Subject: Servo motor with holding brake for our online range

Hello,

We sell drives and motors online to small machine builders and repair workshops. They keep asking for an AC servo motor with a holding brake for vertical axes, one that bolts in where their present motor sits. We expect to sell 12,000 a year. It is a middle-priced product: it has to feel solid, but buyers compare prices.

It should give 1.3 kW: 8.34 N m at 1500 rpm all day in 40 °C air, 23.3 N m in short peaks, and up to 3000 rpm. Our drive supplies 200 V three-phase, 10.7 A continuous and 28 A peak, and reads a 20-bit incremental position over a 5 V serial link. With the power off, the brake must hold at least 18 N m. It opens on 24 V, which may sag by a tenth while the motor is hot.

The fit is fixed: 130 mm square flange, 110 h7 pilot 6 mm high, four 9 mm holes on a 145 mm circle. The shaft end is 22 h6 and 40 mm long, with its tip 58 mm from the mounting face, a keyway for a 6 × 25 key and an M5 thread. Our cable sets need an MIL-DTL-5015 18-10 power receptacle and CM10-type receptacles with 2 and 10 pins, all on one side. Keep it within 210 mm behind the face, the connectors within 115 mm of the axis, and the mass under 11 kg, so that one person can fit it.

Belts pull 686 N at the middle of the shaft end, and the axial load reaches 343 N. Under both, the bearings should last 20,000 hours at 1500 rpm. Machines get soaked: IP67 with the plugs mated, except where the shaft comes out.

Most of our returns are motors that were dropped in transit and then lose position. The position sensing must survive parcel handling, and our bench must be able to replace it without opening the winding or the brake.

Regards

---

## What the drive and the belt demand

The drive's current sets the torque constant: 8.34/10.7 = 0.78 N m/A continuous, and 23.3/28 = 0.83 N m/A at peak. The peak governs.

The belt pulls 38 mm ahead of the mounting face. An axial pull reaches the position sensor unless something stops it. The brake must close without power and open at 21.6 V with a hot coil.

## Order along the shaft

From the face rearward: front bearing, stator, brake, rear bearing, encoder.

| Choice | Taken | Alternative | Why it loses |
|---|---|---|---|
| Rear bearing | behind the brake, span 138 mm | ahead of the brake, span about 92 mm | front reaction rises from 933 to 1057 N, and an extra bearing shield is needed |
| Body | extruded frame between two castings | one deep casting | 1° of draft over 62 mm leaves 1.1 mm a side to cut away for a parallel stator seat |
| Stator iron | twelve hooked segments | whole rings | the slot mouth is 2.2 mm, too tight for a needle carrying 1.25 mm wire |
| Brake | springs close it, a coil opens it | permanent magnets close it | the coil must then cancel the magnets closely, on a supply that sags |
| Encoder | on its own preloaded bearings | disc straight on the shaft | a 343 N pull beats the shaft's 150 N preload; bearing play of about 0.1 mm is half the reading gap |

The bearings are a 6206 in front and a 6204 behind. With 49.7 mm of overhang, the front one carries 686 × (1 + 49.7/138) = 933 N. At a rating of 19.5 kN that is about 100,000 h. The rear one carries 247 N radially and all the axial load: 343 N plus up to 190 N of preload. Its equivalent load is about 960 N against 12.7 kN, or roughly 26,000 h.

The rear outer ring stands 0.2 mm proud of its seat, so a screwed retainer clamps it. The front ring floats against a wave washer.

At the shaft's 22 mm step, bending is 686 × 20 over the section, 13 MPa. The brake, which holds up to 25 N m at a friction of 0.35, adds 12 MPa of shear. Even tripled for notches, these combine to 74 MPa; plain C45 endures about 250 MPa, which is enough.

## How many turns

The stator has twelve teeth, an 84 mm bore and a 50 mm stack. The eight-pole rotor is 83 mm over its glass wrap, which leaves a 0.5 mm gap. Each tooth takes 33 turns, and four coils in series make a phase.

The estimate is 0.88 N m/A at 100 °C, so 28 A gives 24.6 N m. Thirty-one turns would give 0.83 and leave nothing in hand. Forty would raise the back-EMF at 3000 rpm from 0.88 × 314/√3 = 160 V to 193 V, almost the whole supply.

Phase resistance is about 0.40 Ω hot, so copper loss is 3 × 10.7² × 0.40 = 137 W. Filled epoxy round the coils carries this heat into the iron. The magnets are N40UH, since the peak current works against them while they are hot.

## Gripping steel with hot aluminium

The stator is 120.1 mm and the frame's bore 120 mm. Aluminium outgrows steel by about 11 × 10⁻⁶ per kelvin, so the grip is gone about 75 K above room temperature, near 95 °C. The frame is expected to reach 89 to 104 °C.

A shrink fit alone therefore fails. Two bands in the bore, 16 mm wide and 0.15 mm deep, hold epoxy that cures with the potting. Peak torque puts only about 0.04 MPa of shear on them. A round key merely clocks the stator.

## A brake for a sagging supply

Six springs of 140 N clamp a friction disc at a mean radius of 42.5 mm, on two faces. At the lowest permitted friction of 0.28, 840 × 2 × 0.0425 × 0.28 = 20 N m.

The air gap is 0.2 mm. At 21.6 V and 100 °C the coil should pull about 1560 N, and still about 870 N at a gap worn to 0.38 mm, against the springs' 822 N there. Ground spacers set the gap and take the armature's torque.

The disc slides on a 40 mm square hub with 0.15 mm of play. That lets the shaft turn 0.6° while held.

## Twenty bits behind a loaded shaft

A disc of 2048 lines, interpolated 512 times, gives 2²⁰ steps. The reading gap is 0.2 mm, set by a chosen shim between two 6801 bearings.

The hub sits on a 1:10 cone and a pin clocks it. A flat spring keeps the encoder housing from turning but yields along and across the shaft. A knock in transit that shifts the shaft within its bearing play then moves disc and chip together. The spring's slotted holes give 3° each way to align the encoder with the poles.

## Water and leads

O-rings of 1.5 mm cord sit in 1.2 mm glands, a 20 % squeeze, at both frame joints and under the encoder cup. A metal rim stops the connector gasket at 0.8 of its 1 mm.

The phase leads pass over the spinning friction disc. A trough cast on the potting stands about 2 mm outside the disc's rim and keeps their slack off it. The brake and encoder leads plug in.

## Materials and processes at 12,000 a year

| Pieces | Material | Process | What it asks of the shape |
|---|---|---|---|
| Rear housing, encoder cup, connector base, encoder housing | A380 | die casting | draft, thin even walls, slides for side openings |
| Front flange | A356 | gravity die casting | allows solid 12 mm corners |
| Frame | 6063-T6 | extrusion, bored | one constant section |
| Stator and rotor laminations | M400-50A | stamping | flat, 0.5 mm |
| Shaft | C45 | turning, grinding | steps falling away from one collar |
| Balance rings | stainless 304 | stamping | non-magnetic beside the magnets |
| Brake yoke, hub | sintered steel | pressing, sintering | pockets and keyway along the axis |
| Brake spacers | sintered stainless steel | pressing, grinding | ground length |
| Armature, fixed plate | S235 | stamping, grinding | flat rings |
| Friction disc | phenolic compound | hot pressing | parted at mid-thickness |
| Bobbin ends, dust ring | PBT-GF30 | injection moulding | one pull direction |
| Bearing retainer; tether | DC01; spring steel 301 | stamping | flat |
| Encoder hub | brass | turning | seat and cone in one chucking |

The brake springs are coiled from spring steel, and the connector box's gasket is die-cut from nitrile sheet. Bearings, magnets, wire, spring washers, receptacles, the other seals and screws are bought. The boards are FR4.

## Building and opening it

1. Wind the segments, hook them together, solder the connection board, shrink on the frame and pot.
2. Build the rotor on the shaft, balance it, then fit the front bearing and brake hub.
3. Lower the finished brake over the hub. Add retainer, rear bearing and circlip, then the rear housing.
4. Guide the stator over the rotor and screw it on; add wave washer and front flange.
5. Connect the leads and close the connector box.
6. Fit the encoder, align it while direct current holds the rotor on a pole, and close the cup.

To change the encoder, remove four cup screws, one plug, two tether screws and the centre screw. Winding and brake stay closed.

## Check against the brief

| Target | Verdict |
|---|---|
| 8.34 N m continuous in 40 °C air | to be tested; current suffices, temperature is the risk |
| 23.3 N m peak, 3000 rpm | to be tested; estimates 24.6 N m and 160 V |
| Brake holds 18 N m | not shown: 20 N m new, 19.6 N m at a 0.38 mm gap, if each lining batch keeps 0.28; springs 8 % weak use up the margin, so their tolerance must be set |
| Opens at 21.6 V hot | to be tested; estimate 1560 N against 840 N new; worn to 0.38 mm, a coil about 10 K above 100 °C won't open it, so the wear limit must drop or the coil grow |
| 20-bit position | resolution met; accuracy to be tested; the drive's serial protocol to be asked for |
| Flange, shaft end, receptacles | sizes met: 130 square, pilot 110 h7 × 6, four 9 on 145, end 22 h6 × 40, tip 58, keyway 28 long, M5; the small receptacles' contacts to be checked on samples |
| 210 mm behind face; 115 mm to connectors | met: 189 and 104 mm |
| Under 11 kg | met: 9.0 kg specified; the piece-by-piece estimate is 9.6 kg |
| 20,000 h bearings | fatigue life met, about 26,000 h; grease life when hot to be worked out and a grease specified |
| IP67 except at the shaft | to be tested |
| Parcel handling | to be tested |
| Encoder change | access met, winding and brake stay closed; pulling the old hub off its cone to be tested |
| Middle price | not costed; to be priced at 12,000 a year |

Weak spots still open:

- The brake is slow to open, an estimated 165 ms cold and 225 ms hot. The drive must wait 250 ms before moving; the buyer must say whether it can.
- Torque transfer in a hot frame depends on the epoxy bond, so its application needs process control; its strength at 104 °C must be proved first.
- The encoder may reach 101 °C, and its connector is rated for 105 °C; so thin a margin calls for a 125 °C type, like the brake's.
- The encoder's cone holds by itself and its hub has no jacking thread. Pulling it off loads the small bearings, so a removed encoder is scrapped; the hub needs such a thread.
- There is no thermal switch; overload protection rests with the drive; the buyer must confirm that its trip suits this motor, or a switch must be added.
- The detector chip's pin order and the small receptacles' contact positions must be checked against data sheets before boards are ordered.

design.py (build123d, millimetres) builds the pieces and their assembly, and ends with product, the parts list, where each made piece names the folder of its shop programs. Its other words: bodies: what moves as one, the first standing still; joins: how the copies of a body hold; joints: a tree, each at 0 in the pose drawn; after: joints that move first; flexible: thin and springy; stops: copies that meet at the end of a range; springs: their two ends; cables: drawn only; order: each copy with the way it comes from, and how far; show: about six seconds of the product at work; stands: false if it is held, hung or bolted down; mounted: what a wall, door or bench holds; in_place: wound, tied or threaded where it sits; carries: the load of its use; yearly: how many are made in a year; spec: the ratings, loads, sizes and flows of such a product; drives: what moves each axis; tools: tool points with their payload. Part 1 of 3:

FILE: design.py
"""AC servo motor, 1.3 kW, 200 V, 8.34 N m at 1500 rpm, with a 24 V holding brake and a 20-bit encoder.

Pieces on the axis have it as their z, pointing to the shaft's tip, and their x pointing up.
Stations named *_Z count from the mounting face; angles count from the top toward the viewer.
"""
import functools
import math

from build123d import *


DRAFT = 1.5
FIT, SPIGOT_PLAY = 0.04, 0.07  # come off a slip-fit shaft's and a spigot's diameter
LEAD_IN = 0.5
CLEAR = {2: 2.4, 2.5: 2.9, 3: 3.4, 4: 4.5, 6: 6.6}  # clearance holes
# Blind tapped holes: thread, its depth, drilled depth
HUB_TAP, BOX_TAP, PAD_TAP, YOKE_TAP, FOOT_TAP, POST_TAP = (3, 8, 10), (3, 7, 9), (2.5, 4.2, 4.9), (4, 11, 14), (2.5, 5.5, 7), (2, 5, 6.5)
TOWER_TAP = (3, 6.5, 7.5)
PITCH = {2: 0.4, 2.5: 0.45, 3: 0.5, 4: 0.7, 5: 0.8, 6: 1, 12: 1}

# Front flange: 130 square servo flange, pilot 110 h7, four M8 on a circle of 145
SQUARE, CORNER_R, FLANGE_T, COLLAR_L = 130, 22, 12, 6
AXIS_H = SQUARE / 2
PILOT_D, PILOT_H = 110, 6
MOUNT_R, MOUNT_D, MOUNT_ANGLE = 72.5, 9, 45
JACK_D, JACK_ANGLE = 4, 37
RECESS_D, RECESS_Z, BOSS_D, BOSS_Z = 100, -1, 66, 5
WEB_W, WEB_ANGLE, WEB_BLEND, RECESS_BLEND = 7, 55, 3, 1.5
SEAL_D, SHAFT_GAP_D, SEAL_WALL = 45, 29, 1.5  # seat of the optional 28 x 45 oil seal
NOTCH_W, NOTCH_DEPTH, NOTCH_DRAFT = 11.5, 9, 3
EDGE_BREAK = 0.3  # round the mounting face and at both mouths of its holes
FLANGE_ROOM_D, FLANGE_ROOM_Z, FRONT_HUB_D = 113.5, -5, 71

# Frame
FRAME_D, FRAME_BORE, FRAME_L = 126, 120, 62
FRAME_Z = -FLANGE_T - COLLAR_L
HOUSING_Z = FRAME_Z - FRAME_L
RIB_AT, RIB_W, RIB_ROOT = 32.5, 13, 48
GROOVE_W, GROOVE_PITCH, SHALLOW, DEEP = 3.2, 5.4, 2.2, 5
TIE_R, TIE_ANGLE, TIE_THREAD, TIE_DRILL = 66.5, 60, 17, 21
DOWEL_AT, DOWEL_D, DOWEL_L, DOWEL_OUT, DOWEL_PILOT = (-55.5, -35), 3, 6, 2.1, 2.8  # m6 pins in reamed holes
DOWEL_HOLE, DOWEL_SINK = (3.2, 2.3), 3.8
FRONT_MOUTH, REAR_MOUTH, MOUTH_L = 119, 122, 5.5  # the end shields' seats; the step behind the front one stops the stator
SPIGOT_L, CUP_SPIGOT_L, SPIGOT_BORE = 5.2, 3.8, 114
CORD, GLAND_AT, GLAND_W, GLAND_DEPTH = 1.5, 0.5, 2, 1.2  # O-ring grooves at the spigots' roots, behind 2.4 of pilot
STATOR_KEY, STATOR_KEY_R, STATOR_KEY_ANGLE = (4, 10), 58.8, 195  # a round key between stator and frame

# Rear housing: depths behind its joint face
PLATE_T, LUG_L, LUG_W, BARREL_L, FIN_END, STEP_END, HUB_END = 3, 10.5, 12, 36, 63, 70, 78
BARREL_END_D, ROOT_D, STEP_D, HUB_D = 125, 118, 84, 80
FIN_FIRST, FIN_PITCH, FIN_COUNT, FIN_W, FIN_TIP_R = 66, 6, 11, 2.9, 62.3
SCALLOP_D = 10.8
EJECTOR_R, EJECTOR_D, EJECTOR_MARK, EJECTOR_ANGLES = 58, 5, 2.6, (36, 156, 276)
PAD_R, PAD_W, PAD_H, PAD_ANGLES, PAD_SPAN, PAD_DIMPLE = 55, 6.4, 4, (106, 226, 346), 21, 3.4
BOX_W, BOX_FRONT, BOX_TOP, BOX_WALL, BOX_FLOOR = 47, 1.5, 70, 3.7, 60
POWER_WINDOW, BRAKE_WINDOW = (18, 0, 18, 26), (50, -8, 12, 14)  # depth, across, length, width
EARTH_AT, EARTH_H, EARTH_BOSS, EARTH_TURN = (38.5, -3.3), 63, 9, -22  # the lug is turned toward contact D
FLOOR, YOKE_SEAT_L, RETAINER_ROOM_D, REAR_BORE = 59, 18, 68, 41
HUB_FACE, TETHER_PAD, HUB_SCREW_R, TETHER_R, CUP_SPIGOT_BORE = 79.5, 0.5, 29.5, 30, 66.8
RETAINER_ANGLES, TETHER_ANGLES = (30, 150, 210, 330), (90, 270)
CORED_R, CORED_END, HUB_BOSS, HUB_RIB, HUB_RIB_ANGLES = (27, 37.2), 74.5, 6.6, 2.5, (90, 150, 270, 330)
YOKE_SCREW_R, YOKE_SCREW_ANGLES = 51, (45, 165, 285)

# Connector base and receptacles; heights count from the axis
GASKET_T, GASKET_GAP, GASKET_WEB, BASE_RIM, GASKET_INSET = 1, 0.8, 3.15, 1.4, 1.7
BASE_T, TOWER_W, TOWER_TOP, TOWER_BORE = 3, 35, 80.7, 26
BASE_H = BOX_TOP + GASKET_GAP
POWER_Z, POWER_TOP, POWER_HOLES, POWER_FLANGE, POWER_FLANGE_T = -99, 104, 27, 35, 3  # MIL-DTL-5015 shell 18
POWER_D, POWER_PITCH, POWER_TURNS, POWER_PIN_AT, POWER_CUPS = 28.6, 25.4 / 18, 9, 3.3, 8.5
BASE_SCREW_Z, BASE_SCREW_Y = (-121.5, -139), 19.5
BRAKE_PLUG_Z, BRAKE_PLUG_Y = sum(BASE_SCREW_Z) / 2, -9  # a plug's nut of 21 passes between the base's screws
BRAKE_THREAD, BRAKE_THREAD_L, BRAKE_FLAT, BRAKE_HOLE_PLAY, BRAKE_NUT = 12, 7, 5.25, 0.3, (14, 3)
SMALL_D, SMALL_L, LOCK_GROOVE = 15, 7.7, (1.8, 1.4, 0.4)  # CM10 barrel; its lock's groove: under the rim, width, depth
SMALL_COLLAR, SMALL_GLAND = (17, 1.5), (12.8, 15.6, 0.75)  # the brake receptacle's sunk collar and its O-ring groove

# Encoder cup
CUP_Z = HOUSING_Z - HUB_END
CUP_L, CUP_D, CUP_END_D, CUP_BORE, CUP_SEAT_L, CUP_END_T, CUP_EDGE_R = 31, 78, 76.4, 72, 5, 2.7, 2.5
CUP_FLANGE_D, CUP_FLANGE_T, CUP_LUG_W, CUP_LUG_EDGE, CUP_SCREW_R, CUP_SCREW_ANGLES = 81, 3.5, 20, 4, 44.5, (27, 126, 207, 306)
SIGNAL_Z, SIGNAL_Y, SIGNAL_PAD_W, SIGNAL_PAD_H = -177, -16.5, 24, 40.7  # CM10 receptacle, 10 pins
SIGNAL_FLANGE, SIGNAL_FLANGE_T, SIGNAL_HOLES, SIGNAL_BORE, SIGNAL_CUPS = 22, 1.8, 16, 13, 8.5
SIGNAL_PITCH, SIGNAL_ROW_PITCH = 2.4, 2.2
PAD_CORE_AT, PAD_CORE_D, PAD_CORE_DEPTH = (35.3, -23.3), 6, 8
WARNING_W, WARNING_H, WARNING_Y, WARNING_RIM, LABEL_T, LABEL_SINK = 26, 37, -2, 2.5, 0.2, 0.3
RATING_Z, RATING_L, SERIAL_Z, SERIAL_L, LABEL_ANGLE, LABEL_SPAN = -54, 36, -26.5, 12, -4, 25

# Bearings: bore, outside, width
FRONT_BEARING, REAR_BEARING, SMALL_BEARING = (30, 62, 16), (20, 47, 14), (12, 21, 5)
TIGHT, SLIDING = 0.01, 0.02  # k5 on the shaft, H7 in the seat
# Wave washers: outside, bore, thickness, waves, free and fitted height
FRONT_WAVE = (61, 51, 0.5, 4, 3.8, 2.2)  # 94 N/mm x 1.6 = 150 N at 990 MPa; 80 to 190 N over the stack's tolerances and warm-up
SMALL_WAVE = (20.5, 16.5, 0.2, 3, 2.2, 1.5)  # 22 N/mm x 0.7 = 15 N
WAVE_GAP, SMALL_GAP, WAVE_PRESS = FRONT_WAVE[-1], SMALL_WAVE[-1], 0.2
CREEP_RING_Z, CREEP_RING_DEPTH = -11.5, 1.25  # an O-ring in the front seat keeps the floating ring from creeping
FRONT_BEARING_Z = -SEAL_WALL - WAVE_GAP
RETAINER_T, RETAINER_D, RETAINER_NIP = 3, 67, 0.2  # the rear outer ring stands proud of its seat, so the retainer clamps it
BRAKE_PIN_L, BRAKE_PIN_IN, BRAKE_PIN_ANGLE = 10, 4, 90  # clocks yoke and retainer to their screw holes in the housing
REAR_BEARING_Z = HOUSING_Z - FLOOR - RETAINER_T - 0.5

# Stator, 12 teeth
SHEET, STACK_L, STACK_Z = 0.5, 50, FRAME_Z - MOUTH_L
STACK_END, STACK_MIDDLE = STACK_Z - STACK_L, STACK_Z - STACK_L / 2
LAYERS = round(STACK_L / SHEET)
SHRINK_FIT = 0.1  # the frame goes on at 160 C; its lands grip up to 95 C, and the bond between them beyond
BOND_W, BOND_LAND, BOND_DEPTH, BOND_RAMP = 16, 6, 0.15, 1  # two bands in the frame's bore for filled class F epoxy, cured at 120 C with the potting
TEETH, STATOR_D, STATOR_BORE, TOOTH_W, SHOE_W, SHOE_BACK, SLOT_END = 12, FRAME_BORE + SHRINK_FIT, 84, 10, 19.6, 43.3, 53.5
TOOTH_ANGLE = 360 / TEETH
TONGUE_AT, TONGUE_R, TONGUE_NECK, TONGUE_PLAY = 57.7, 1, 0.5, 0.02
LINER_T, LINER_OUT, LINER_LAP = 0.25, 2.5, 3  # the paper stands out past the iron and laps over the coil: 2.75 of creepage at least
SADDLE_T, SADDLE_R, SADDLE_WALL, CHEEK_T, CHEEK_W, CHEEK_H = 3.5, 1, 1.3, 1.1, 19.6, 12
COIL_GAP, WIRE_D, TAIL_AT, TAIL_OUT = 0.6, 1.25, (50.6, 4), 0.5
COIL_FROM, COIL_TO, COIL_CORE = SHOE_BACK + LINER_T, SLOT_END - LINER_T, TOOTH_W / 2 + LINER_T
RING_BOARD_D, RING_BOARD_BORE, BOARD_T, LEAD_R, LEAD_ANGLES, LEAD_D, LEAD_HOLE = 110, 86, 1.6, 51.8, (-30, 0, 30), 2.6, 2
RING_BOARD_Z = STACK_END - CHEEK_H
TAIL_HOLE = WIRE_D + 0.25
POTTING_D, POTTING_FRONT, POTTING_REAR = 112, 13, 15.5
TROUGH_R, TROUGH_SPAN, TROUGH_L, TROUGH_WALL, TROUGH_DRAFT = (47.6, 54.8), 69, 12.5, 2, 1  # for the phase leads, in the fixed plate's cut-back rim

# Rotor, 8 poles in two rows
POLES, SKEW, CORE_D, CORE_BORE, GLUE = 8, 7.5, 74.5, 36, 0.05
# 28 A drive the magnets' edges back with 640 kA/m at 120 C, where N40UH has its knee at 890
MAGNET_T, MAGNET_EDGE, MAGNET_SPAN, NIB_W, NIB_H, WRAP_T = 4, 1.6, 42.5, 1.4, 0.8, 0.2
MAGNET_R = CORE_D / 2 + GLUE + MAGNET_T
RING_D, RING_T, RING_HOLE_R, RING_HOLE_D, RING_HOLES, RING_PRESS = 80, 3, 32, 5, 12, 0.04
CORE_KEY, BRAKE_KEY, KEY_DEPTH = (6, 40), (6, 14), 3.5  # DIN 6885 A, width and length

# Shaft: end 22 h6 x 40 with a DIN 6885 keyway 6 x 3.5 and an M5 thread
TIP_Z, END_D, END_L, SHOULDER_D, SHOULDER_R = 58, 22, 40, 28, 1.5
KEYWAY_L, END_THREAD, END_THREAD_L, END_DRILL = 28, 5, 12, 16
COLLAR_D, SHAFT_COLLAR_L, RING_SEAT_L, WAIST_D, HUB_BORE = 40, 2.5, 4, 30, 25
STUB_Z, STUB_D, STUB_L, STUB_TAPER, STUB_THREAD_L, STUB_DRILL = -159.5, 9, 15, 1 / 10, 8, 10  # the encoder's cone
INDEX_PIN, INDEX_PIN_Z, INDEX_PIN_TOP, INDEX_PILOT = (2, 6), STUB_Z - 2.7, 5.8, (1.8, 6)  # in line with the keys, it clocks the code disc to the magnets
RELIEF_W, RELIEF_DEPTH, CLIP_T, CLIP_GROOVE, CLIP_ROOT = 1.5, 0.25, 1.2, 1.3, {20: 19, 25: 23.9}  # DIN 471 grooves
CLIP_LUG = {20: 4, 25: 4.4}  # DIN 471 lugs, over the groove's root

# Brake: 6 springs x 140 N x 2 faces x 42.5 mm hold 25 N m at a friction of 0.35, and 20 N m at 0.28
YOKE_D, YOKE_BORE, YOKE_T, POCKET_DEPTH, WINDING_R, LEAD_SLOT, LEAD_SLOT_ANGLE = 110, 33, 30, 23, (31.5, 46), 6, -9
COIL_SOCKET_R, COIL_SOCKET = 51.5, (6, 5.8, 4.5)  # lies in the lead slot, under the yoke's rim: length, width, height
SPRINGS, SPRING_R, SPRING_D, SPRING_WIRE, SPRING_POCKET, SPRING_TURNS, SPRING_SET = 6, 24, 8.5, 1.5, 9, 9, 8.4
AIR_GAP, ARMATURE_D, ARMATURE_T = 0.2, 108, 6  # yoke, armature, spacers and disc are finished to keep the gap within 0.05
ARMATURE_BORE = 35  # the lugs of the hub's circlip turn inside it
DISC_D, LINING_BORE, DISC_T, DISC_WEB, DISC_CORNER_R = 91, 79, 6, 5, 4
FIXED_PLATE_BORE, FIXED_PLATE_T, LEAD_WAY_R, LEAD_WAY_SPAN = 66, 4, 47, 72
SPACER_R, SPACER_ANGLES, SPACER_D, SPACER_BORE, SPACER_PLAY = 50, (75, 195, 315), 8, 4.2, 0.2
SPACER_L = AIR_GAP + ARMATURE_T + DISC_T
SPRING_L = POCKET_DEPTH + AIR_GAP
HUB_SQUARE, HUB_CORNER_R, HUB_L, HUB_LEAD_IN, HUB_PLAY = 40, 5, 16, 0.8, 0.15  # 0.6 degrees of play on flats of 30
YOKE_Z = HOUSING_Z - FLOOR
POLE_FACE_Z = YOKE_Z + YOKE_T
DISC_Z = POLE_FACE_Z + AIR_GAP + ARMATURE_T
HUB_Z = DISC_Z + (DISC_T - DISC_WEB) / 2 + HUB_L

# Encoder: depths behind the feet of its housing
TETHER_T, TETHER_L, TETHER_BORE, TETHER_LEG, TETHER_SLOT, TETHER_SPANS, TETHER_EYE, TETHER_TRIM = 0.3, 54, 21.5, 1.2, 1.5, (30, 31.2), 6, 3
TETHER_Z = HOUSING_Z - HUB_FACE - TETHER_PAD
ENCODER_Z = TETHER_Z - TETHER_T
ENCODER_D, NECK_D, NECK_FRONT, NECK_END, DECK_T, POST_END = 53, 26, 0.7, 13.2, 3, 20.2
FOOT_R, FOOT_D, FOOT_WEB, FOOT_ANGLES, POST_R, POST_D, POST_ANGLES = 17, 5.5, 4.5, (0, 180), 22.6, 4.4, (0, 120, 240)
CODE_D, CODE_T, CODE_SEAT, SLEEVE_FLANGE_D, SLEEVE_END, TRACK_R = 39, 1, 14.6, 22, 17.7, 17.5
CONE_GAP, INDEX_SLOT, SHIM_D = 0.5, (2.05, 3.5), 14.5  # the hub seats on the cone, clear of the shaft's shoulder
READ_GAP, SENSOR_H = 0.2, 0.9  # a beam of 1.5 degrees blurs by 12 um on its way to the chip, a quarter of the lines' pitch of 54
DECK_END = CODE_SEAT - READ_GAP - SENSOR_H - BOARD_T
DECK_FRONT = DECK_END - DECK_T
DUST_WALL, HOLDER_D, HOLDER_L, HOLDER_ARM, EMITTER_D, EMITTER_L, EMITTER_LEGS, BOARD_HOLE = 1.2, 7, 5.2, 5, 4.7, 5.2, 6, 9
DETECTOR_R, DETECTOR_SPAN, DETECTOR_SCREW_R, DETECTOR_SCREW_ANGLES = (13.8, 24.9), 92, 22.2, (143, 217)
LINK_R, LINK_ROWS, LINK_HOLE, LINK_RELIEF = 22.6, [[180 + side * (9 + 3.7 * k) for k in range(6)] for side in (1, -1)], 0.6, (2.8, 1.2)
LINK_ANGLES = LINK_ROWS[0] + LINK_ROWS[1]
BOARD_SCREW_HOLE, EMITTER_HOLE, HOLDER_HOLE = 2.2, 0.9, HOLDER_D + 0.2
SOCKET_R, SOCKET_ANGLE, SOCKET = 22, 60, (4.3, 6, 2.9)  # JST SH, 4 ways: length, width, height
MAIN_BOARD_Z = ENCODER_Z - POST_END

BOTTOM = (Align.CENTER, Align.CENTER, Align.MIN)
TOP = (Align.CENTER, Align.CENTER, Align.MAX)
FLIP = Rot(180, 0, 0)
QUARTERS = (0, 90, 180, 270)


def polar(radius, angle):
    return radius * math.cos(math.radians(angle)), radius * math.sin(math.radians(angle))


def lean(length, angle=DRAFT):
    """How far a drafted wall moves in over that length."""
    return length * math.tan(math.radians(angle))


def outline(points, plane=Plane.XY):
    """A face through corners (x, y) or (x, y, corner radius)."""
    with BuildSketch() as sketch:
        with BuildLine():
            Polyline([p[:2] for p in points], close=True)
        make_face()
        for p in points:
            if len(p) > 2:
                fillet(sketch.vertices().sort_by_distance((*p[:2], 0))[0], p[2])
    face = sketch.face()
    return plane * (face if face.normal_at().Z > 0 else -face)


def half_section(points):
    """The face to revolve about z, through corners (r, z) or (r, z, corner radius)."""
    return outline(points, Plane.XZ)


def level(z):
    return Plane.XY.offset(z)


def deck(height):
    """A plane on top of the motor: its x runs rearward, its z up."""
    return Plane(origin=(height, 0, 0), x_dir=(0, 0, -1), z_dir=(1, 0, 0))


def drafted(pockets, z, angle):
    """Upright pockets with their walls leaning in below the mouth at z."""
    return Part([pocket.draft(pocket.faces().filter_by(Plane.XY, reverse=True), level(z), -angle) for pocket in pockets.solids()])


def circle_of(radius, angles, z=0, down=False):
    return [Pos(*polar(radius, a), z) * (FLIP if down else Location()) for a in angles]


def pinwheel(angle):
    return [angle + q for q in QUARTERS]


def square_of(pitch, x=0, y=0):
    return [(x + i * pitch / 2, y + j * pitch / 2) for i in (-1, 1) for j in (-1, 1)]


def tapped_hole(d, thread, drilled):
    """A blind tapped hole from z = 0 down, with the drill's point."""
    core = (d - PITCH[d]) / 2
    with BuildPart() as hole:
        revolve(half_section([(0, 0), (d / 2, 0), (d / 2, -thread), (core, -thread), (core, -drilled), (0, -drilled - lean(core, 20))]), Axis.Z)
    return hole.part


def spigot(bore, z, way, length=SPIGOT_L):
    """The outside of a spigot for that bore with its O-ring groove, from the face at z to its end."""
    r, root = (bore - SPIGOT_PLAY) / 2, bore / 2 - GLAND_DEPTH
    steps = [(r, 0), (r, GLAND_AT), (root, GLAND_AT), (root, GLAND_AT + GLAND_W), (r, GLAND_AT + GLAND_W), (r, length - 0.3), (r - 0.3, length)]
    return [(radius, z + way * along) for radius, along in steps]


def dowel_hole():
    """A blind, countersunk hole for a dowel's free end, from z = 0 down."""
    (d, depth), mouth = DOWEL_HOLE, DOWEL_SINK / 2
    with BuildPart() as hole:
        revolve(half_section([(0, 0), (mouth, 0), (d / 2, d / 2 - mouth), (d / 2, -depth), (0, -depth)]), Axis.Z)
    return hole.part


def rib_places():
    """The middle of each of the eight ribs."""
    return [Rot(0, 0, q) * Pos((RIB_ROOT + SQUARE / 2) / 2, side * RIB_AT) for q in QUARTERS for side in (-1, 1)]


# ---------------------------------------------------------------- housings

def flange_skin(stock=0):
    """The flange as the die forms it outside; the parting is the plate's back."""
    with BuildPart() as skin:
        with BuildSketch(level(-FLANGE_T)):
            RectangleRounded(SQUARE, SQUARE, CORNER_R)
        extrude(amount=FLANGE_T + stock, taper=DRAFT)
        with BuildSketch(level(-FLANGE_T)):
            with Locations(rib_places()):
                Rectangle(SQUARE / 2 - RIB_ROOT, RIB_W)
        extrude(amount=-COLLAR_L - stock, taper=DRAFT)
        with Locations((0, 0, FRAME_Z - stock)):
            Cone(FRAME_D / 2 - lean(stock), FRAME_D / 2 + lean(COLLAR_L), COLLAR_L + stock, align=BOTTOM)
    return skin.part


def screw_notches(above=1):
    """Sinks for the four front screws, each open to its side."""
    x, y = polar(TIE_R, TIE_ANGLE)
    with BuildPart() as notches:
        with BuildSketch(level(-NOTCH_DEPTH)):
            with Locations([Rot(0, 0, q) * Pos(x, y + NOTCH_W / 2) for q in QUARTERS]):
                SlotCenterToCenter(NOTCH_W, NOTCH_W, rotation=90)
        extrude(amount=NOTCH_DEPTH + above, taper=-NOTCH_DRAFT)
    return notches.part


def flange_recess(above=1):
    """The four blended pockets inside the pilot, and the room over boss and webs."""
    rim, top = RECESS_D / 2, PILOT_H + above
    with BuildPart() as pockets:
        with BuildSketch(level(BOSS_Z)) as plan:
            Circle(rim - 0.3)
            Circle(BOSS_D / 2, mode=Mode.SUBTRACT)
            with PolarLocations(rim, 4, WEB_ANGLE):
                Rectangle(rim, WEB_W, mode=Mode.SUBTRACT)
            fillet(plan.vertices(), WEB_BLEND)
        extrude(amount=RECESS_Z - BOSS_Z)
    with BuildPart() as recess:
        add(drafted(pockets.part, BOSS_Z, 5))
        fillet(recess.edges().group_by(Axis.Z)[0], RECESS_BLEND)
        revolve(half_section([(0, BOSS_Z), (rim - 0.1, BOSS_Z), (rim + lean(above, 5), top), (0, top)]), Axis.Z)
    return recess.part


def flange_room():
    """Corners of the ring-shaped room for the winding's front end, from the spigot's bore to the bearing hub."""
    end = FRAME_Z - SPIGOT_L
    return [(FLANGE_ROOM_D / 2, end), (FLANGE_ROOM_D / 2 - lean(FLANGE_ROOM_Z - end, 2.5), FLANGE_ROOM_Z, 2),
            (FRONT_HUB_D / 2 + lean(FLANGE_ROOM_Z - FRAME_Z, 2.5), FLANGE_ROOM_Z, 2), (FRONT_HUB_D / 2, FRAME_Z)]


def make_front_flange():
    seat = (FRONT_BEARING[1] + SLIDING) / 2
    pilot = (PILOT_D - SLIDING) / 2
    end = FRAME_Z - SPIGOT_L
    with BuildPart() as flange:
        add(flange_skin())
        revolve(half_section([(0, 0), (pilot, 0), (pilot, PILOT_H - LEAD_IN), (pilot - LEAD_IN, PILOT_H), (0, PILOT_H)]), Axis.Z)
        revolve(half_section([(0, FRAME_Z), *spigot(FRONT_MOUTH, FRAME_Z, -1), (0, end)]), Axis.Z)
        add(flange_recess(), mode=Mode.SUBTRACT)
        add(screw_notches(), mode=Mode.SUBTRACT)
        # winding room, bearing seat, shaft gap and oil seal seat
        revolve(half_section([(0, end), *flange_room(), (seat + LEAD_IN, FRAME_Z), (seat, FRAME_Z + LEAD_IN), (seat, -SEAL_WALL),
                              (SHAFT_GAP_D / 2, -SEAL_WALL), (SHAFT_GAP_D / 2, 0), (SEAL_D / 2, 0), (SEAL_D / 2, BOSS_Z - LEAD_IN),
                              (SEAL_D / 2 + LEAD_IN, BOSS_Z), (0, BOSS_Z)]), Axis.Z, mode=Mode.SUBTRACT)
        with Locations((0, 0, CREEP_RING_Z)):
            Cylinder(FRONT_BEARING[1] / 2 + CREEP_RING_DEPTH, GLAND_W, mode=Mode.SUBTRACT)
        for radius, angle, d in ((MOUNT_R, MOUNT_ANGLE, MOUNT_D), (MOUNT_R, JACK_ANGLE, JACK_D), (TIE_R, TIE_ANGLE, CLEAR[6])):
            with PolarLocations(radius, 4, angle):
                Hole(d / 2)
        # edge breaks: the mounting face's rim with its notches, and the holes through the plate
        mounting_face = flange.faces().filter_by_position(Axis.Z, -0.01, 0.01).filter_by(Plane.XY).sort_by(SortBy.AREA)[-1]
        mouths = [e for e in flange.edges().filter_by(GeomType.CIRCLE) if e.is_closed and abs(math.hypot(e.arc_center.X, e.arc_center.Y) - MOUNT_R) < 0.01]
        chamfer([*mounting_face.outer_wire().edges(), *mouths], EDGE_BREAK)
        with Locations(Pos(*DOWEL_AT, FRAME_Z) * FLIP):
            add(dowel_hole(), mode=Mode.SUBTRACT)
    return flange.part


def frame_section():
    """A tube with two grooved ribs on each side; the grooves are shallow over the screws."""
    with BuildSketch() as section:
        Circle(FRAME_D / 2)
        with Locations(rib_places()):
            Rectangle(SQUARE / 2 - RIB_ROOT, RIB_W)
        for side, depth in ((-1, SHALLOW), (1, DEEP)):
            with Locations([Rot(0, 0, q) * Pos(SQUARE / 2, side * RIB_AT + k * GROOVE_PITCH / 2) for q in QUARTERS for k in (-1, 1)]):
                RectangleRounded(2 * depth, GROOVE_W, 1, mode=Mode.SUBTRACT)
        fillet([v for v in section.vertices() if max(abs(v.X), abs(v.Y)) > SQUARE / 2 - 0.01], 0.4)
        fillet([v for v in section.vertices() if abs(math.hypot(v.X, v.Y) - FRAME_D / 2) < 0.01 and min(abs(v.X), abs(v.Y)) > 1], 0.8)
    return section.sketch


def frame_bore():
    """Corners of the frame's inside from the rear: the housing's seat, the stator's with its glue bands, relief and shoulder, the flange's."""
    rear, bore, front, step = REAR_MOUTH / 2, FRAME_BORE / 2, FRONT_MOUTH / 2, MOUTH_L - FRAME_L
    band = [(bore, 0), (bore + BOND_DEPTH, BOND_RAMP), (bore + BOND_DEPTH, BOND_W - BOND_RAMP), (bore, BOND_W)]
    bands = [(r, STACK_MIDDLE - FRAME_Z + start + along) for start in (-BOND_LAND / 2 - BOND_W, BOND_LAND / 2) for r, along in band]
    return [(rear + LEAD_IN, -FRAME_L), (rear, LEAD_IN - FRAME_L), (rear, step), (bore + LEAD_IN, step), (bore, step + LEAD_IN), *bands,
            (bore, -MOUTH_L - RELIEF_W), (bore + RELIEF_DEPTH, -MOUTH_L - 0.5), (bore + RELIEF_DEPTH, -MOUTH_L), (front, -MOUTH_L),
            (front, -LEAD_IN), (front + LEAD_IN, 0)]


KEY_GROOVE_L = STACK_END - HOUSING_Z + STATOR_KEY[1] + 0.3


def make_frame():
    with BuildPart() as frame:
        extrude(frame_section(), -FRAME_L)
        revolve(half_section([(0, -FRAME_L), *frame_bore(), (0, 0)]), Axis.Z, mode=Mode.SUBTRACT)
        with Locations(circle_of(STATOR_KEY_R, [STATOR_KEY_ANGLE], -FRAME_L)):
            Cylinder(STATOR_KEY[0] / 2, KEY_GROOVE_L, align=BOTTOM, mode=Mode.SUBTRACT)
        with Locations(circle_of(TIE_R, pinwheel(TIE_ANGLE)) + circle_of(TIE_R, pinwheel(TIE_ANGLE), -FRAME_L, down=True)):
            add(tapped_hole(6, TIE_THREAD, TIE_DRILL), mode=Mode.SUBTRACT)
        with Locations(Pos(*DOWEL_AT, 0), Pos(*DOWEL_AT, -FRAME_L) * FLIP):
            Cylinder(DOWEL_D / 2, DOWEL_L - DOWEL_OUT, align=TOP, mode=Mode.SUBTRACT)
            Cylinder(DOWEL_PILOT / 2, DOWEL_L, align=TOP, mode=Mode.SUBTRACT)
    return frame.part


def box_plan(inset=0):
    """Corners of the connector box seen from above: rearward, across."""
    front, rear = BOX_W / 2 - inset, BOX_W / 2 - lean(FIN_END - BOX_FRONT, 0.7) - inset
    return [(BOX_FRONT + inset, -front, 1), (FIN_END - inset, -rear, 2), (FIN_END - inset, rear, 2), (BOX_FRONT + inset, front, 1)]


def box_screws():
    """Where the connector base is screwed to the box: rearward, across."""
    front = square_of(POWER_HOLES, HOUSING_Z - POWER_Z)[:2]
    return front + [(HOUSING_Z - z, side * BASE_SCREW_Y) for z in BASE_SCREW_Z for side in (-1, 1)]


def fin():
    with BuildPart() as one:
        slim = lean(FIN_END - BARREL_L, 1)
        for z, shrink, drop in ((-BARREL_L, 0, 0), (1.2 - FIN_END, slim, 0), (-FIN_END, slim + 0.2, 0.3)):
            with BuildSketch(level(z)):
                with Locations((FIN_TIP_R - 3.3 - drop, 0)):
                    SlotOverall(6.6 - 2 * shrink, FIN_W - 2 * shrink)
        loft(ruled=True)
    return one.part


def cup_lugs():
    """The four square lugs of the encoder cup's joint, each with its screw in the outer corner."""
    inward = (CUP_LUG_W - 2 * CUP_LUG_EDGE) / 2
    with BuildSketch() as lugs:
        with Locations([tuple(v - math.copysign(inward, v) for v in polar(CUP_SCREW_R, a)) for a in CUP_SCREW_ANGLES]):
            RectangleRounded(CUP_LUG_W, CUP_LUG_W, 3)
    return lugs.sketch


@functools.cache
def housing_skin():
    """The rear housing as the die forms it outside, drawn off rearward."""
    root_end = ROOT_D / 2 - lean(FIN_END - BARREL_L, 1)
    fins = [a for q in QUARTERS for k in range(FIN_COUNT) if 27 < (a := (FIN_FIRST + q + k * FIN_PITCH) % 360) < 333]
    x, y = polar(TIE_R, TIE_ANGLE)
    with BuildPart() as skin:
        revolve(half_section([(0, 0), (FRAME_D / 2, 0), (BARREL_END_D / 2, -BARREL_L), (ROOT_D / 2, -BARREL_L, 1), (root_end, -FIN_END, 0.8),
                              (STEP_D / 2 + lean(STEP_END - FIN_END, 3), -FIN_END, 2), (STEP_D / 2, -STEP_END, 0.8),
                              (HUB_D / 2 + lean(HUB_END - STEP_END, 2), -STEP_END, 0.8), (HUB_D / 2, -HUB_END), (0, -HUB_END)]), Axis.Z)
        # plate over the ends of the frame's ribs, and the screw lugs
        with BuildSketch():
            for turn in (0, 90):
                RectangleRounded(SQUARE, 2 * RIB_AT + RIB_W, 0.8, rotation=turn)
        extrude(amount=-PLATE_T)
        with BuildSketch(level(-PLATE_T)):
            with Locations([Rot(0, 0, q) * Pos(x - 0.4, SQUARE / 2 - 10.1) for q in QUARTERS]):
                RectangleRounded(LUG_W, 20, 1.5)
        extrude(amount=PLATE_T - LUG_L, taper=DRAFT)
        with Locations(circle_of(TIE_R, pinwheel(TIE_ANGLE), -LUG_L)):
            Cone(SCALLOP_D / 2 + lean(BARREL_L - LUG_L + 0.2), SCALLOP_D / 2, BARREL_L - LUG_L + 0.2, align=TOP, mode=Mode.SUBTRACT)
        with Locations([Rot(0, 0, a) for a in fins]):
            add(fin())
        # round bosses on three fins, with the marks of the ejector pins
        with Locations(circle_of(EJECTOR_R, EJECTOR_ANGLES, -FIN_END - 0.3)):
            Cone(EJECTOR_D / 2, EJECTOR_D / 2 + lean(FIN_END - BARREL_L, 1), FIN_END - BARREL_L + 1, align=BOTTOM)
            Cone(EJECTOR_MARK / 2, EJECTOR_MARK / 2 - 0.1, 0.5, align=BOTTOM, mode=Mode.SUBTRACT)
        extrude(outline(box_plan(), deck(BOX_TOP)), -(BOX_TOP - RIB_ROOT))
        extrude(level(-HUB_END) * cup_lugs(), HUB_END - FIN_END, taper=-DRAFT)
        # three dimpled pads on the rear face
        for angle in PAD_ANGLES:
            with BuildSketch(level(-FIN_END)):
                SlotArc(CenterArc((0, 0), PAD_R, angle - PAD_SPAN / 2, PAD_SPAN), PAD_W)
            extrude(amount=-PAD_H, taper=4)
        with Locations(circle_of(PAD_R, [a + k * PAD_SPAN / 3 for a in PAD_ANGLES for k in (-1, 0, 1)], -FIN_END - PAD_H)):
            Cone(PAD_DIMPLE / 2, PAD_DIMPLE / 2 - 0.3, 2, align=BOTTOM, mode=Mode.SUBTRACT)
    return skin.part


def box_pocket(above=1):
    """The inside of the connector box with its bosses and its two windows for the leads."""
    depth = BOX_TOP - BOX_FLOOR
    with BuildPart() as pocket:
        with BuildSketch(deck(BOX_FLOOR)):
            with Locations(((BOX_FRONT + FIN_END) / 2, 0)):
                RectangleRounded(FIN_END - BOX_FRONT - 2 * BOX_WALL - 1, BOX_W - 2 * BOX_WALL - 2, 2)
        extrude(amount=depth + above, taper=-3)
        with Locations(deck(BOX_FLOOR)):
            with Locations(box_screws()):
                Cone(3.5 + lean(depth, 3), 3.5 - lean(above, 3), depth + above, align=BOTTOM, mode=Mode.SUBTRACT)
            with Locations(EARTH_AT):
                Cone(EARTH_BOSS / 2 + 0.3, EARTH_BOSS / 2, EARTH_H - BOX_FLOOR, align=BOTTOM, mode=Mode.SUBTRACT)
        for back, across, length, width in (POWER_WINDOW, BRAKE_WINDOW):
            with BuildSketch(deck(BOX_FLOOR)):
                with Locations((back, across)):
                    RectangleRounded(length, width, 3)
            extrude(amount=-depth, taper=3)
    return pocket.part


def tether_room(above=1):
    """The room inside the cup's spigot, with two pads for the tether."""
    end = HUB_END + CUP_SPIGOT_L
    with BuildPart() as room:
        with Locations((0, 0, -HUB_FACE)):
            Cone(CUP_SPIGOT_BORE / 2 + lean(end + above - HUB_FACE, 4), CUP_SPIGOT_BORE / 2, end + above - HUB_FACE, align=TOP)
        with Locations(circle_of(TETHER_R, TETHER_ANGLES, -HUB_FACE)):
            Cone(3.7, 3.9, TETHER_PAD, align=TOP, mode=Mode.SUBTRACT)
    return room.part


def hub_pockets(above=1):
    """Four pockets core out the hub and its lugs from the brake's side, round the screws' bosses."""
    with BuildPart() as pockets:
        with BuildSketch(level(above - FLOOR)) as plan:
            Circle(CORED_R[1])
            with Locations(circle_of(CORED_R[1] - 2, CUP_SCREW_ANGLES)):
                Circle(HUB_BOSS)
            Circle(CORED_R[0], mode=Mode.SUBTRACT)
            with Locations(circle_of(HUB_SCREW_R, RETAINER_ANGLES) + circle_of(TETHER_R, TETHER_ANGLES)):
                Circle(HUB_BOSS / 2, mode=Mode.SUBTRACT)
            with Locations([Rot(0, 0, a) * Pos(CORED_R[1], 0) for a in HUB_RIB_ANGLES]):
                Rectangle(2 * HUB_BOSS, HUB_RIB, mode=Mode.SUBTRACT)
            fillet(plan.vertices(), 1)
        extrude(amount=FLOOR - above - CORED_END)
    return drafted(pockets.part, above - FLOOR, 2.5)


RETAINER_FLOOR = REAR_BEARING_Z - RETAINER_NIP - HOUSING_Z


def housing_bore():
    """Corners of the rear housing's inside: room for winding and brake, yoke seat, retainer room, bearing seat."""
    yoke, seat, mouth = YOKE_D / 2, (REAR_BEARING[1] + SLIDING) / 2, YOKE_SEAT_L - FLOOR
    front, back = RETAINER_FLOOR, REAR_BEARING_Z - REAR_BEARING[2] - HOUSING_Z
    return [(SPIGOT_BORE / 2, SPIGOT_L), (SPIGOT_BORE / 2 - lean(SPIGOT_L - mouth - 1, 1.3), mouth + 1), (yoke, mouth), (yoke, -FLOOR),
            (RETAINER_ROOM_D / 2, -FLOOR), (RETAINER_ROOM_D / 2, front), (seat + LEAD_IN, front), (seat, front - LEAD_IN), (seat, back),
            (REAR_BORE / 2, back), (REAR_BORE / 2, -HUB_FACE)]


def make_rear_housing():
    with BuildPart() as housing:
        add(housing_skin())
        revolve(half_section([(0, 0), *spigot(REAR_MOUTH, 0, 1), (0, SPIGOT_L)]), Axis.Z)
        revolve(half_section([(0, -HUB_END), *spigot(CUP_BORE, -HUB_END, -1, CUP_SPIGOT_L), (0, -HUB_END - CUP_SPIGOT_L)]), Axis.Z)
        add(box_pocket(), mode=Mode.SUBTRACT)
        add([tether_room(), hub_pockets()], mode=Mode.SUBTRACT)
        revolve(half_section([(0, SPIGOT_L), *housing_bore(), (0, -HUB_FACE)]), Axis.Z, mode=Mode.SUBTRACT)
        with Locations(circle_of(TIE_R, pinwheel(TIE_ANGLE))):
            Cylinder(CLEAR[6] / 2, LUG_L, align=TOP, mode=Mode.SUBTRACT)
        with Locations(DOWEL_AT):
            add(dowel_hole(), mode=Mode.SUBTRACT)
        with Locations(circle_of(HUB_SCREW_R, [BRAKE_PIN_ANGLE], RETAINER_FLOOR)):
            Cylinder(DOWEL_HOLE[0] / 2, RETAINER_T, align=TOP, mode=Mode.SUBTRACT)
        with Locations(circle_of(YOKE_SCREW_R, YOKE_SCREW_ANGLES, -FLOOR)):
            Cylinder(CLEAR[4] / 2, FIN_END - FLOOR, align=TOP, mode=Mode.SUBTRACT)
        with Locations(circle_of(HUB_SCREW_R, RETAINER_ANGLES, -FLOOR)):
            Cylinder(CLEAR[3] / 2, HUB_FACE - FLOOR, align=TOP, mode=Mode.SUBTRACT)
        with Locations(circle_of(CUP_SCREW_R, CUP_SCREW_ANGLES, -HUB_END, True) + circle_of(TETHER_R, TETHER_ANGLES, -HUB_FACE - TETHER_PAD, True)):
            add(tapped_hole(*HUB_TAP), mode=Mode.SUBTRACT)
        with Locations(deck(BOX_TOP)):
            with Locations(box_screws()):
                add(tapped_hole(*BOX_TAP), mode=Mode.SUBTRACT)
        with Locations(deck(EARTH_H)):
            with Locations(EARTH_AT):
                Cylinder(2, 9, align=TOP, mode=Mode.SUBTRACT)
    return housing.part


def screw_tongues(width):
    """A tongue from each of the base's screws out past its edge."""
    with BuildSketch() as tongues:
        for k, (x, y) in enumerate(box_screws()):
            out = (-4, 0) if k < 2 else (4 * (k > 3), math.copysign(4, y))
            with Locations((x + out[0], y + out[1])):
                RectangleRounded(width + 2 * abs(out[0]), width + 2 * abs(out[1]), 1.4)
    return tongues.sketch


def make_base_gasket():
    """Runs inside the screws, which stand in open notches. Origin of gasket and base: over the housing's joint face, x rearward."""
    notch, inner = CLEAR[3], 2 * (GASKET_INSET + GASKET_WEB)
    with BuildPart() as gasket:
        with BuildSketch():
            add(outline(box_plan(GASKET_INSET)))
            with Locations(((BOX_FRONT + FIN_END) / 2, 0)):
                RectangleRounded(FIN_END - BOX_FRONT - inner, BOX_W - inner - 1.5, 2, mode=Mode.SUBTRACT)
            with Locations(box_screws()):
                Circle(notch / 2 + GASKET_WEB)
            add(outline(box_plan(GASKET_INSET)), mode=Mode.INTERSECT)
            add(screw_tongues(notch), mode=Mode.SUBTRACT)
        extrude(amount=GASKET_T)
    return gasket.part


def flatted(d, flat):
    """A circle with a flat toward +x."""
    with BuildSketch() as sketch:
        Circle(d / 2)
        with Locations((flat + d / 2, 0)):
            Rectangle(d, d, mode=Mode.SUBTRACT)
    return sketch.sketch


def brake_hole():
    """The cored hole whose flat keys the brake's receptacle."""
    with BuildPart() as hole:
        extrude(Pos(HOUSING_Z - BRAKE_PLUG_Z, BRAKE_PLUG_Y) * flatted(BRAKE_THREAD + BRAKE_HOLE_PLAY, BRAKE_FLAT + BRAKE_HOLE_PLAY / 2), BASE_T, taper=-4)
    return hole.part


def base_skin():
    """The connector base as cast: a plate with the power receptacle's tower; below, a rim that sets the gasket's squeeze."""
    tower = TOWER_TOP - BASE_H
    with BuildPart() as skin:
        extrude(outline(box_plan(0.2)), BASE_T, taper=DRAFT)
        with BuildSketch():
            add(outline(box_plan(0.2)))
            add(outline(box_plan(BASE_RIM)) - screw_tongues(CLEAR[3] - 0.4), mode=Mode.SUBTRACT)
        extrude(amount=-GASKET_GAP)
        with BuildSketch(level(BASE_T)):
            with Locations((HOUSING_Z - POWER_Z + 0.2, 0)):
                RectangleRounded(TOWER_W - 0.3, TOWER_W + 0.4, 2.5)
        extrude(amount=tower - BASE_T, taper=DRAFT)
        with Locations((HOUSING_Z - POWER_Z, 0)):
            Cone(TOWER_BORE / 2 + lean(tower, 3), TOWER_BORE / 2, tower, align=BOTTOM, mode=Mode.SUBTRACT)
        add(brake_hole(), mode=Mode.SUBTRACT)
    return skin.part


def make_connector_base():
    with BuildPart() as base:
        add(base_skin())
        with Locations(box_screws()):
            Hole(CLEAR[3] / 2)
        with Locations([(*p, TOWER_TOP - BASE_H) for p in square_of(POWER_HOLES, HOUSING_Z - POWER_Z)[2:]]):
            add(tapped_hole(*TOWER_TAP), mode=Mode.SUBTRACT)
        with Locations((HOUSING_Z - BRAKE_PLUG_Z, BRAKE_PLUG_Y, BASE_T)):
            Cylinder((SMALL_COLLAR[0] + BRAKE_HOLE_PLAY) / 2, SMALL_COLLAR[1], align=TOP, mode=Mode.SUBTRACT)
    return base.part


def cup_skin():
    """The encoder cup outside, with the receptacle's pad and the label's recess."""
    with BuildPart() as skin:
        revolve(half_section([(0, 0), (CUP_FLANGE_D / 2, 0), (CUP_FLANGE_D / 2 - lean(CUP_FLANGE_T, 3), -CUP_FLANGE_T, 0.5),
                              (CUP_D / 2, -CUP_FLANGE_T, 0.6), (CUP_END_D / 2, -CUP_L, CUP_EDGE_R), (0, -CUP_L)]), Axis.Z)
        extrude(cup_lugs(), -CUP_FLANGE_T, taper=3)
        wide, narrow = SIGNAL_PAD_W / 2 + 0.3, SIGNAL_PAD_W / 2 + 0.3 - lean(CUP_L, 1)
        end = CUP_L - 0.1
        extrude(outline([(0, SIGNAL_Y - wide), (end, SIGNAL_Y - narrow, 1), (end, SIGNAL_Y + narrow, 1), (0, SIGNAL_Y + wide)], deck(SIGNAL_PAD_H)), -22)
        with Locations(PAD_CORE_AT):
            Cone(PAD_CORE_D / 2 - lean(PAD_CORE_DEPTH, 3.5), PAD_CORE_D / 2, PAD_CORE_DEPTH, align=TOP, mode=Mode.SUBTRACT)
        with BuildSketch(level(-CUP_L)):
            with Locations((0, WARNING_Y)):
                RectangleRounded(WARNING_H + 2 * WARNING_RIM, WARNING_W + 2 * WARNING_RIM, 1)
        extrude(amount=LABEL_SINK, taper=20, mode=Mode.SUBTRACT)
    return skin.part


def cup_room():
    """Corners of the cup's cast inside, behind the O-ring's seat."""
    r = CUP_BORE / 2 - 0.3
    return [(r, -CUP_SEAT_L), (r - lean(CUP_L - CUP_END_T - CUP_SEAT_L, 1.8), CUP_END_T - CUP_L, 1.5), (0, CUP_END_T - CUP_L)]


def make_encoder_cup():
    bore = CUP_BORE / 2
    with BuildPart() as cup:
        add(cup_skin())
        revolve(half_section([(0, 0), (bore + LEAD_IN, 0), (bore, -LEAD_IN), (bore, -CUP_SEAT_L), *cup_room()]), Axis.Z, mode=Mode.SUBTRACT)
        with Locations(circle_of(CUP_SCREW_R, CUP_SCREW_ANGLES)):
            Cylinder(CLEAR[3] / 2, CUP_FLANGE_T, align=TOP, mode=Mode.SUBTRACT)
        with Locations(deck(SIGNAL_PAD_H)):
            with Locations((CUP_Z - SIGNAL_Z, SIGNAL_Y)):
                Cylinder(SIGNAL_BORE / 2, 18, align=TOP, mode=Mode.SUBTRACT)
            with Locations(square_of(SIGNAL_HOLES, CUP_Z - SIGNAL_Z, SIGNAL_Y)):
                add(tapped_hole(*PAD_TAP), mode=Mode.SUBTRACT)
    return cup.part


# ---------------------------------------------------------------- stator

def make_stator_lamination():
    """One tooth with its twelfth of the yoke; a tongue on one flank hooks into the next one's groove, and the notch in its back takes the key."""
    half = TOOTH_ANGLE / 2
    with BuildPart() as lamination:
        with BuildSketch() as sketch:
            Circle(STATOR_D / 2)
            RegularPolygon(SLOT_END, TEETH, major_radius=False, rotation=half, mode=Mode.SUBTRACT)
            with Locations((SLOT_END / 2 + 1, 0)):
                Rectangle(SLOT_END, TOOTH_W)
            with Locations((SHOE_BACK / 2, 0)):
                Rectangle(SHOE_BACK, SHOE_W)
            Circle(STATOR_BORE / 2, mode=Mode.SUBTRACT)
            add(outline([(0, 0), (STATOR_D, -lean(STATOR_D, half)), (STATOR_D, lean(STATOR_D, half))]), mode=Mode.INTERSECT)
            with Locations(Rot(0, 0, half) * Pos(TONGUE_AT, TONGUE_NECK)):
                Circle(TONGUE_R)
            with Locations(Rot(0, 0, -half) * Pos(TONGUE_AT, TONGUE_NECK)):
                Circle(TONGUE_R + TONGUE_PLAY, mode=Mode.SUBTRACT)
            with Locations((STATOR_KEY_R, 0)):
                Circle((STATOR_KEY[0] + FIT) / 2, mode=Mode.SUBTRACT)
        extrude(amount=SHEET)
    return lamination.part


def flank(x, gap):
    """The point at x that lies gap short of the slot's middle."""
    return x, lean(x, TOOTH_ANGLE / 2) - gap / math.cos(math.radians(TOOTH_ANGLE / 2))


def liner_rim():
    """Corners of a liner's outside, from the slot's bottom over the lap to the shoe."""
    one, two, lap = COIL_GAP - LINER_T, COIL_GAP - 2 * LINER_T, SHOE_BACK + LINER_LAP
    return [flank(SLOT_END, one), flank(lap, one), flank(lap, two), flank(SHOE_BACK, two)]


def make_slot_liner():
    """Aramid paper that lines half a slot; after winding, its two flaps are folded over the coil and part it from the next phase. Origin at the stack's middle."""
    with BuildPart() as liner:
        with BuildSketch():
            add(outline([(SHOE_BACK, TOOTH_W / 2), (SLOT_END, TOOTH_W / 2), *liner_rim()]))
            add(outline([(COIL_FROM, COIL_CORE), (COIL_TO, COIL_CORE), flank(COIL_TO, COIL_GAP), flank(COIL_FROM, COIL_GAP)]), mode=Mode.SUBTRACT)
        extrude(amount=STACK_L / 2 + LINER_OUT, both=True)
    return liner.part


CHEEKS = (SHOE_BACK - CHEEK_T / 2, SLOT_END + CHEEK_T / 2)

def make_bobbin_end():
    """Stands on the tooth's end at z = 0, between the liners' ends: a hollow saddle, and two cheeks behind the paper."""
    middle, length, half = (SHOE_BACK + SLOT_END) / 2, SLOT_END - SHOE_BACK, TOOTH_W / 2
    with BuildPart() as bobbin:
        saddle = [(-half, 0), (half, 0), (half, SADDLE_T, SADDLE_R), (-half, SADDLE_T, SADDLE_R)]
        extrude(outline(saddle, Plane.YZ.offset(middle)), length / 2 + 0.5, both=True)
        with BuildSketch():
            with Locations([(x, 0) for x in CHEEKS]):
                Rectangle(CHEEK_T, CHEEK_W)
        extrude(amount=CHEEK_H, taper=0.6)
        with BuildSketch():
            with Locations((middle, 0)):
                RectangleRounded(length - 1, TOOTH_W - 2 * SADDLE_WALL, 1)
        extrude(amount=SADDLE_T - SADDLE_WALL, taper=2, mode=Mode.SUBTRACT)
    return bobbin.part


def coil_envelope():
    with BuildPart() as envelope:
        for at in (COIL_FROM, COIL_TO):
            build = flank(at, COIL_GAP)[1] - COIL_CORE
            with BuildSketch(Plane.YZ.offset(at)):
                RectangleRounded(2 * (COIL_CORE + build), STACK_L + 2 * (SADDLE_T + build), SADDLE_R + build)
        loft()
        with Locations([(TAIL_AT[0], side * TAIL_AT[1], -STACK_L / 2 - SADDLE_T - TAIL_OUT) for side in (-1, 1)]):
            Cylinder(WIRE_D / 2, CHEEK_H - SADDLE_T + BOARD_T, align=TOP)
    return envelope.part


def make_coil():
    """33 turns of 1.25 wire, wound tight on the liners, with both tails standing up through the connection board."""
    with BuildPart() as coil:
        add(coil_envelope())
        with BuildSketch(Plane.YZ):
            RectangleRounded(2 * COIL_CORE, STACK_L + 2 * SADDLE_T, SADDLE_R)
        extrude(amount=STATOR_D, mode=Mode.SUBTRACT)
    return coil.part


def tooth_angles():
    return [(k + 0.5) * TOOTH_ANGLE for k in range(TEETH)]


def tail_places():
    """Start and end of each coil, on the connection board."""
    radius, off = math.hypot(*TAIL_AT), math.degrees(math.atan2(TAIL_AT[1], TAIL_AT[0]))
    return [[polar(radius, a + side * off) for side in (-1, 1)] for a in tooth_angles()]


def make_connection_board():
    with BuildPart() as board:
        with BuildSketch():
            Circle(RING_BOARD_D / 2)
            Circle(RING_BOARD_BORE / 2, mode=Mode.SUBTRACT)
            with Locations([p for pair in tail_places() for p in pair]):
                Circle(TAIL_HOLE / 2, mode=Mode.SUBTRACT)
            with Locations(circle_of(LEAD_R, LEAD_ANGLES)):
                Circle(LEAD_HOLE / 2, mode=Mode.SUBTRACT)
        extrude(amount=BOARD_T)
    return board.part


def trough_sector(inset, corner):
    """The outside of the leads' trough, or its hollow so far inside."""
    (inner, outer), half = TROUGH_R, TROUGH_SPAN / 2
    apex = Pos(inset / math.sin(math.radians(half)), 0)
    with BuildSketch() as sketch:
        Circle(outer + inset)
        Circle(inner + inset, mode=Mode.SUBTRACT)
        add(apex * outline([(0, 0), polar(POTTING_D, -half), polar(POTTING_D, half)]), mode=Mode.INTERSECT)
        fillet(sketch.vertices().sort_by_distance((0, 0, 0))[:2], corner)
    return sketch.sketch


def make_potting():
    """Resin, poured in a vacuum round both ends of the winding and into all that is left of the slots; origin at the stack's middle.
    A trough on its rear end reaches over the brake's disc, and keeps the phase leads and their slack off it."""
    half = STACK_L / 2
    teeth = [Rot(0, 0, a) for a in tooth_angles()]
    wrapped = outline(liner_rim() + [(x, -y) for x, y in liner_rim()[::-1]])
    with BuildPart() as potting:
        with BuildSketch():
            RegularPolygon(SLOT_END, TEETH, major_radius=False)
            Circle(STATOR_BORE / 2, mode=Mode.SUBTRACT)
            with Locations([tooth * Pos(SHOE_BACK / 2, 0) for tooth in teeth]):
                Rectangle(SHOE_BACK, SHOE_W, mode=Mode.SUBTRACT)
        extrude(amount=half, both=True)
        for way, length in ((1, POTTING_FRONT), (-1, POTTING_REAR)):
            revolve(half_section([(STATOR_BORE / 2, way * half), (POTTING_D / 2, way * half), (POTTING_D / 2 - 0.2, way * (half + length), 0.8),
                                  (STATOR_BORE / 2 + 0.1, way * (half + length), 0.8)]), Axis.Z)
        with BuildSketch(level(-half - POTTING_REAR)):
            add(trough_sector(0, TROUGH_WALL + 0.5))
            add(trough_sector(TROUGH_WALL, 0.5), mode=Mode.SUBTRACT)
        extrude(amount=-TROUGH_L, taper=TROUGH_DRAFT)
        extrude([tooth * wrapped for tooth in teeth], half + LINER_OUT, both=True, mode=Mode.SUBTRACT)
        with Locations(teeth):
            add(coil_envelope(), mode=Mode.SUBTRACT)
            with Locations([(x + side * LINER_T / 2, 0, way * half + way * CHEEK_H / 2) for x, side in zip(CHEEKS, (1, -1)) for way in (-1, 1)]):
                Box(CHEEK_T + LINER_T + 0.1, CHEEK_W + 0.1, CHEEK_H + 0.1, mode=Mode.SUBTRACT)
        with BuildSketch(level(-half - CHEEK_H)):
            Circle(RING_BOARD_D / 2 + 0.05)
            Circle(RING_BOARD_BORE / 2 - 0.05, mode=Mode.SUBTRACT)
        extrude(amount=-BOARD_T, mode=Mode.SUBTRACT)
        with Locations(circle_of(LEAD_R, LEAD_ANGLES, -half - CHEEK_H - 1)):
            Cylinder(LEAD_D / 2 + 0.5, POTTING_REAR, align=TOP, mode=Mode.SUBTRACT)
    return potting.part


# ---------------------------------------------------------------- rotor

COLLAR_Z, COLLAR_END = STACK_END, STACK_END - SHAFT_COLLAR_L
FRONT_SHOULDER_Z = FRONT_BEARING_Z - FRONT_BEARING[2]
CLIP_GROOVES = [(HUB_BORE, HUB_Z - HUB_L), (REAR_BEARING[0], REAR_BEARING_Z - REAR_BEARING[2])]  # diameter, front flank
KEY_SEATS = [(CORE_BORE, STACK_MIDDLE, CORE_KEY[1]), (HUB_BORE, HUB_Z - HUB_L / 2, BRAKE_KEY[1])]  # diameter, middle, length
# Steps of the shaft: diameter, from, to, ground; from the tip to the collar, and from the stub to the collar
FRONT_STEPS = [(END_D, TIP_Z, TIP_Z - END_L, True), (SHOULDER_D, TIP_Z - END_L, FRONT_BEARING_Z + LEAD_IN, False),
               (FRONT_BEARING[0] + TIGHT, FRONT_BEARING_Z + LEAD_IN, FRONT_SHOULDER_Z, True), (CORE_BORE - FIT, FRONT_SHOULDER_Z, COLLAR_Z, True),
               (COLLAR_D, COLLAR_Z, COLLAR_END, False)]
REAR_STEPS = [(STUB_D, STUB_Z - STUB_L, STUB_Z, True), (REAR_BEARING[0] + TIGHT, STUB_Z, REAR_BEARING_Z, True),
              (HUB_BORE - FIT, REAR_BEARING_Z, HUB_Z, True), (WAIST_D, HUB_Z, COLLAR_END - RING_SEAT_L, False),
              (CORE_BORE - FIT, COLLAR_END - RING_SEAT_L, COLLAR_END, True), (COLLAR_D, COLLAR_END, COLLAR_END + 1, False)]
# Grinding reliefs: diameter, shoulder, the side on which the seat lies
RELIEFS = [(d, to, 1) for d, _, to, _ in FRONT_STEPS[2:4]] + [(d, to, -1) for d, _, to, _ in REAR_STEPS[:3]]


def cone_r(z):
    """The radius of the encoder's cone at station z."""
    return (STUB_D - STUB_TAPER * (STUB_Z - z)) / 2


def coned(corners):
    """The rear end's corners, with the stub's tip drawn in to its cone."""
    return [(r + cone_r(z) - STUB_D / 2, z) for r, z in corners[:2]] + corners[2:]


def shaft_side(steps, way):
    """Corners along one end of the shaft, each step with its lead-in."""
    return [p for d, start, to, _ in steps for p in ((d / 2 - LEAD_IN, start), (d / 2, start - way * LEAD_IN), (d / 2, to))]


def make_shaft():
    front = shaft_side(FRONT_STEPS, 1)[:-1]
    front[2] = (*front[2], SHOULDER_R)
    rear = coned(shaft_side(REAR_STEPS, -1)[:-1])
    width = CORE_KEY[0]
    with BuildPart() as shaft:
        revolve(half_section([(0, TIP_Z), *front, *rear[::-1], (0, STUB_Z - STUB_L)]), Axis.Z)
        grooves = [(d / 2 - RELIEF_DEPTH, z, z + way * RELIEF_W) for d, z, way in RELIEFS] + [(CLIP_ROOT[d] / 2, z, z - CLIP_GROOVE) for d, z in CLIP_GROOVES]
        for r, a, b in grooves:
            revolve(half_section([(r, a), (r + 1, a), (r + 1, b), (r, b)]), Axis.Z, mode=Mode.SUBTRACT)
        # the output's keyway runs out at the tip
        for d, z, length in [(END_D, TIP_Z, 2 * KEYWAY_L), *KEY_SEATS]:
            with BuildSketch(deck(d / 2 - KEY_DEPTH)):
                with Locations((-z, 0)):
                    SlotOverall(length, width)
            extrude(amount=KEY_DEPTH + 1, mode=Mode.SUBTRACT)
        with Locations((0, 0, TIP_Z)):
            add(tapped_hole(END_THREAD, END_THREAD_L, END_DRILL), mode=Mode.SUBTRACT)
        with Locations(Pos(0, 0, STUB_Z - STUB_L) * FLIP):
            add(tapped_hole(4, STUB_THREAD_L, STUB_DRILL), mode=Mode.SUBTRACT)
        with Locations(deck(INDEX_PIN_TOP) * Pos(-INDEX_PIN_Z, 0)):
            Cylinder(INDEX_PIN[0] / 2, INDEX_PIN[1], align=TOP, mode=Mode.SUBTRACT)
            Cylinder(INDEX_PILOT[0] / 2, INDEX_PIN_TOP - STUB_D / 2 + INDEX_PILOT[1], align=TOP, mode=Mode.SUBTRACT)
    return shaft.part


def make_key(width, length):
    with BuildPart() as key:
        with BuildSketch(deck(0)):
            SlotOverall(length - 0.1, width)
        extrude(amount=width)
    return key.part


def keyed_bore(d):
    """A bore with its DIN 6885 keyway along +x."""
    with BuildSketch() as bore:
        Circle(d / 2)
        with Locations((d / 2, 0)):
            RectangleRounded(2 * 2.8, CORE_KEY[0] + FIT, 0.3)
    return bore.sketch
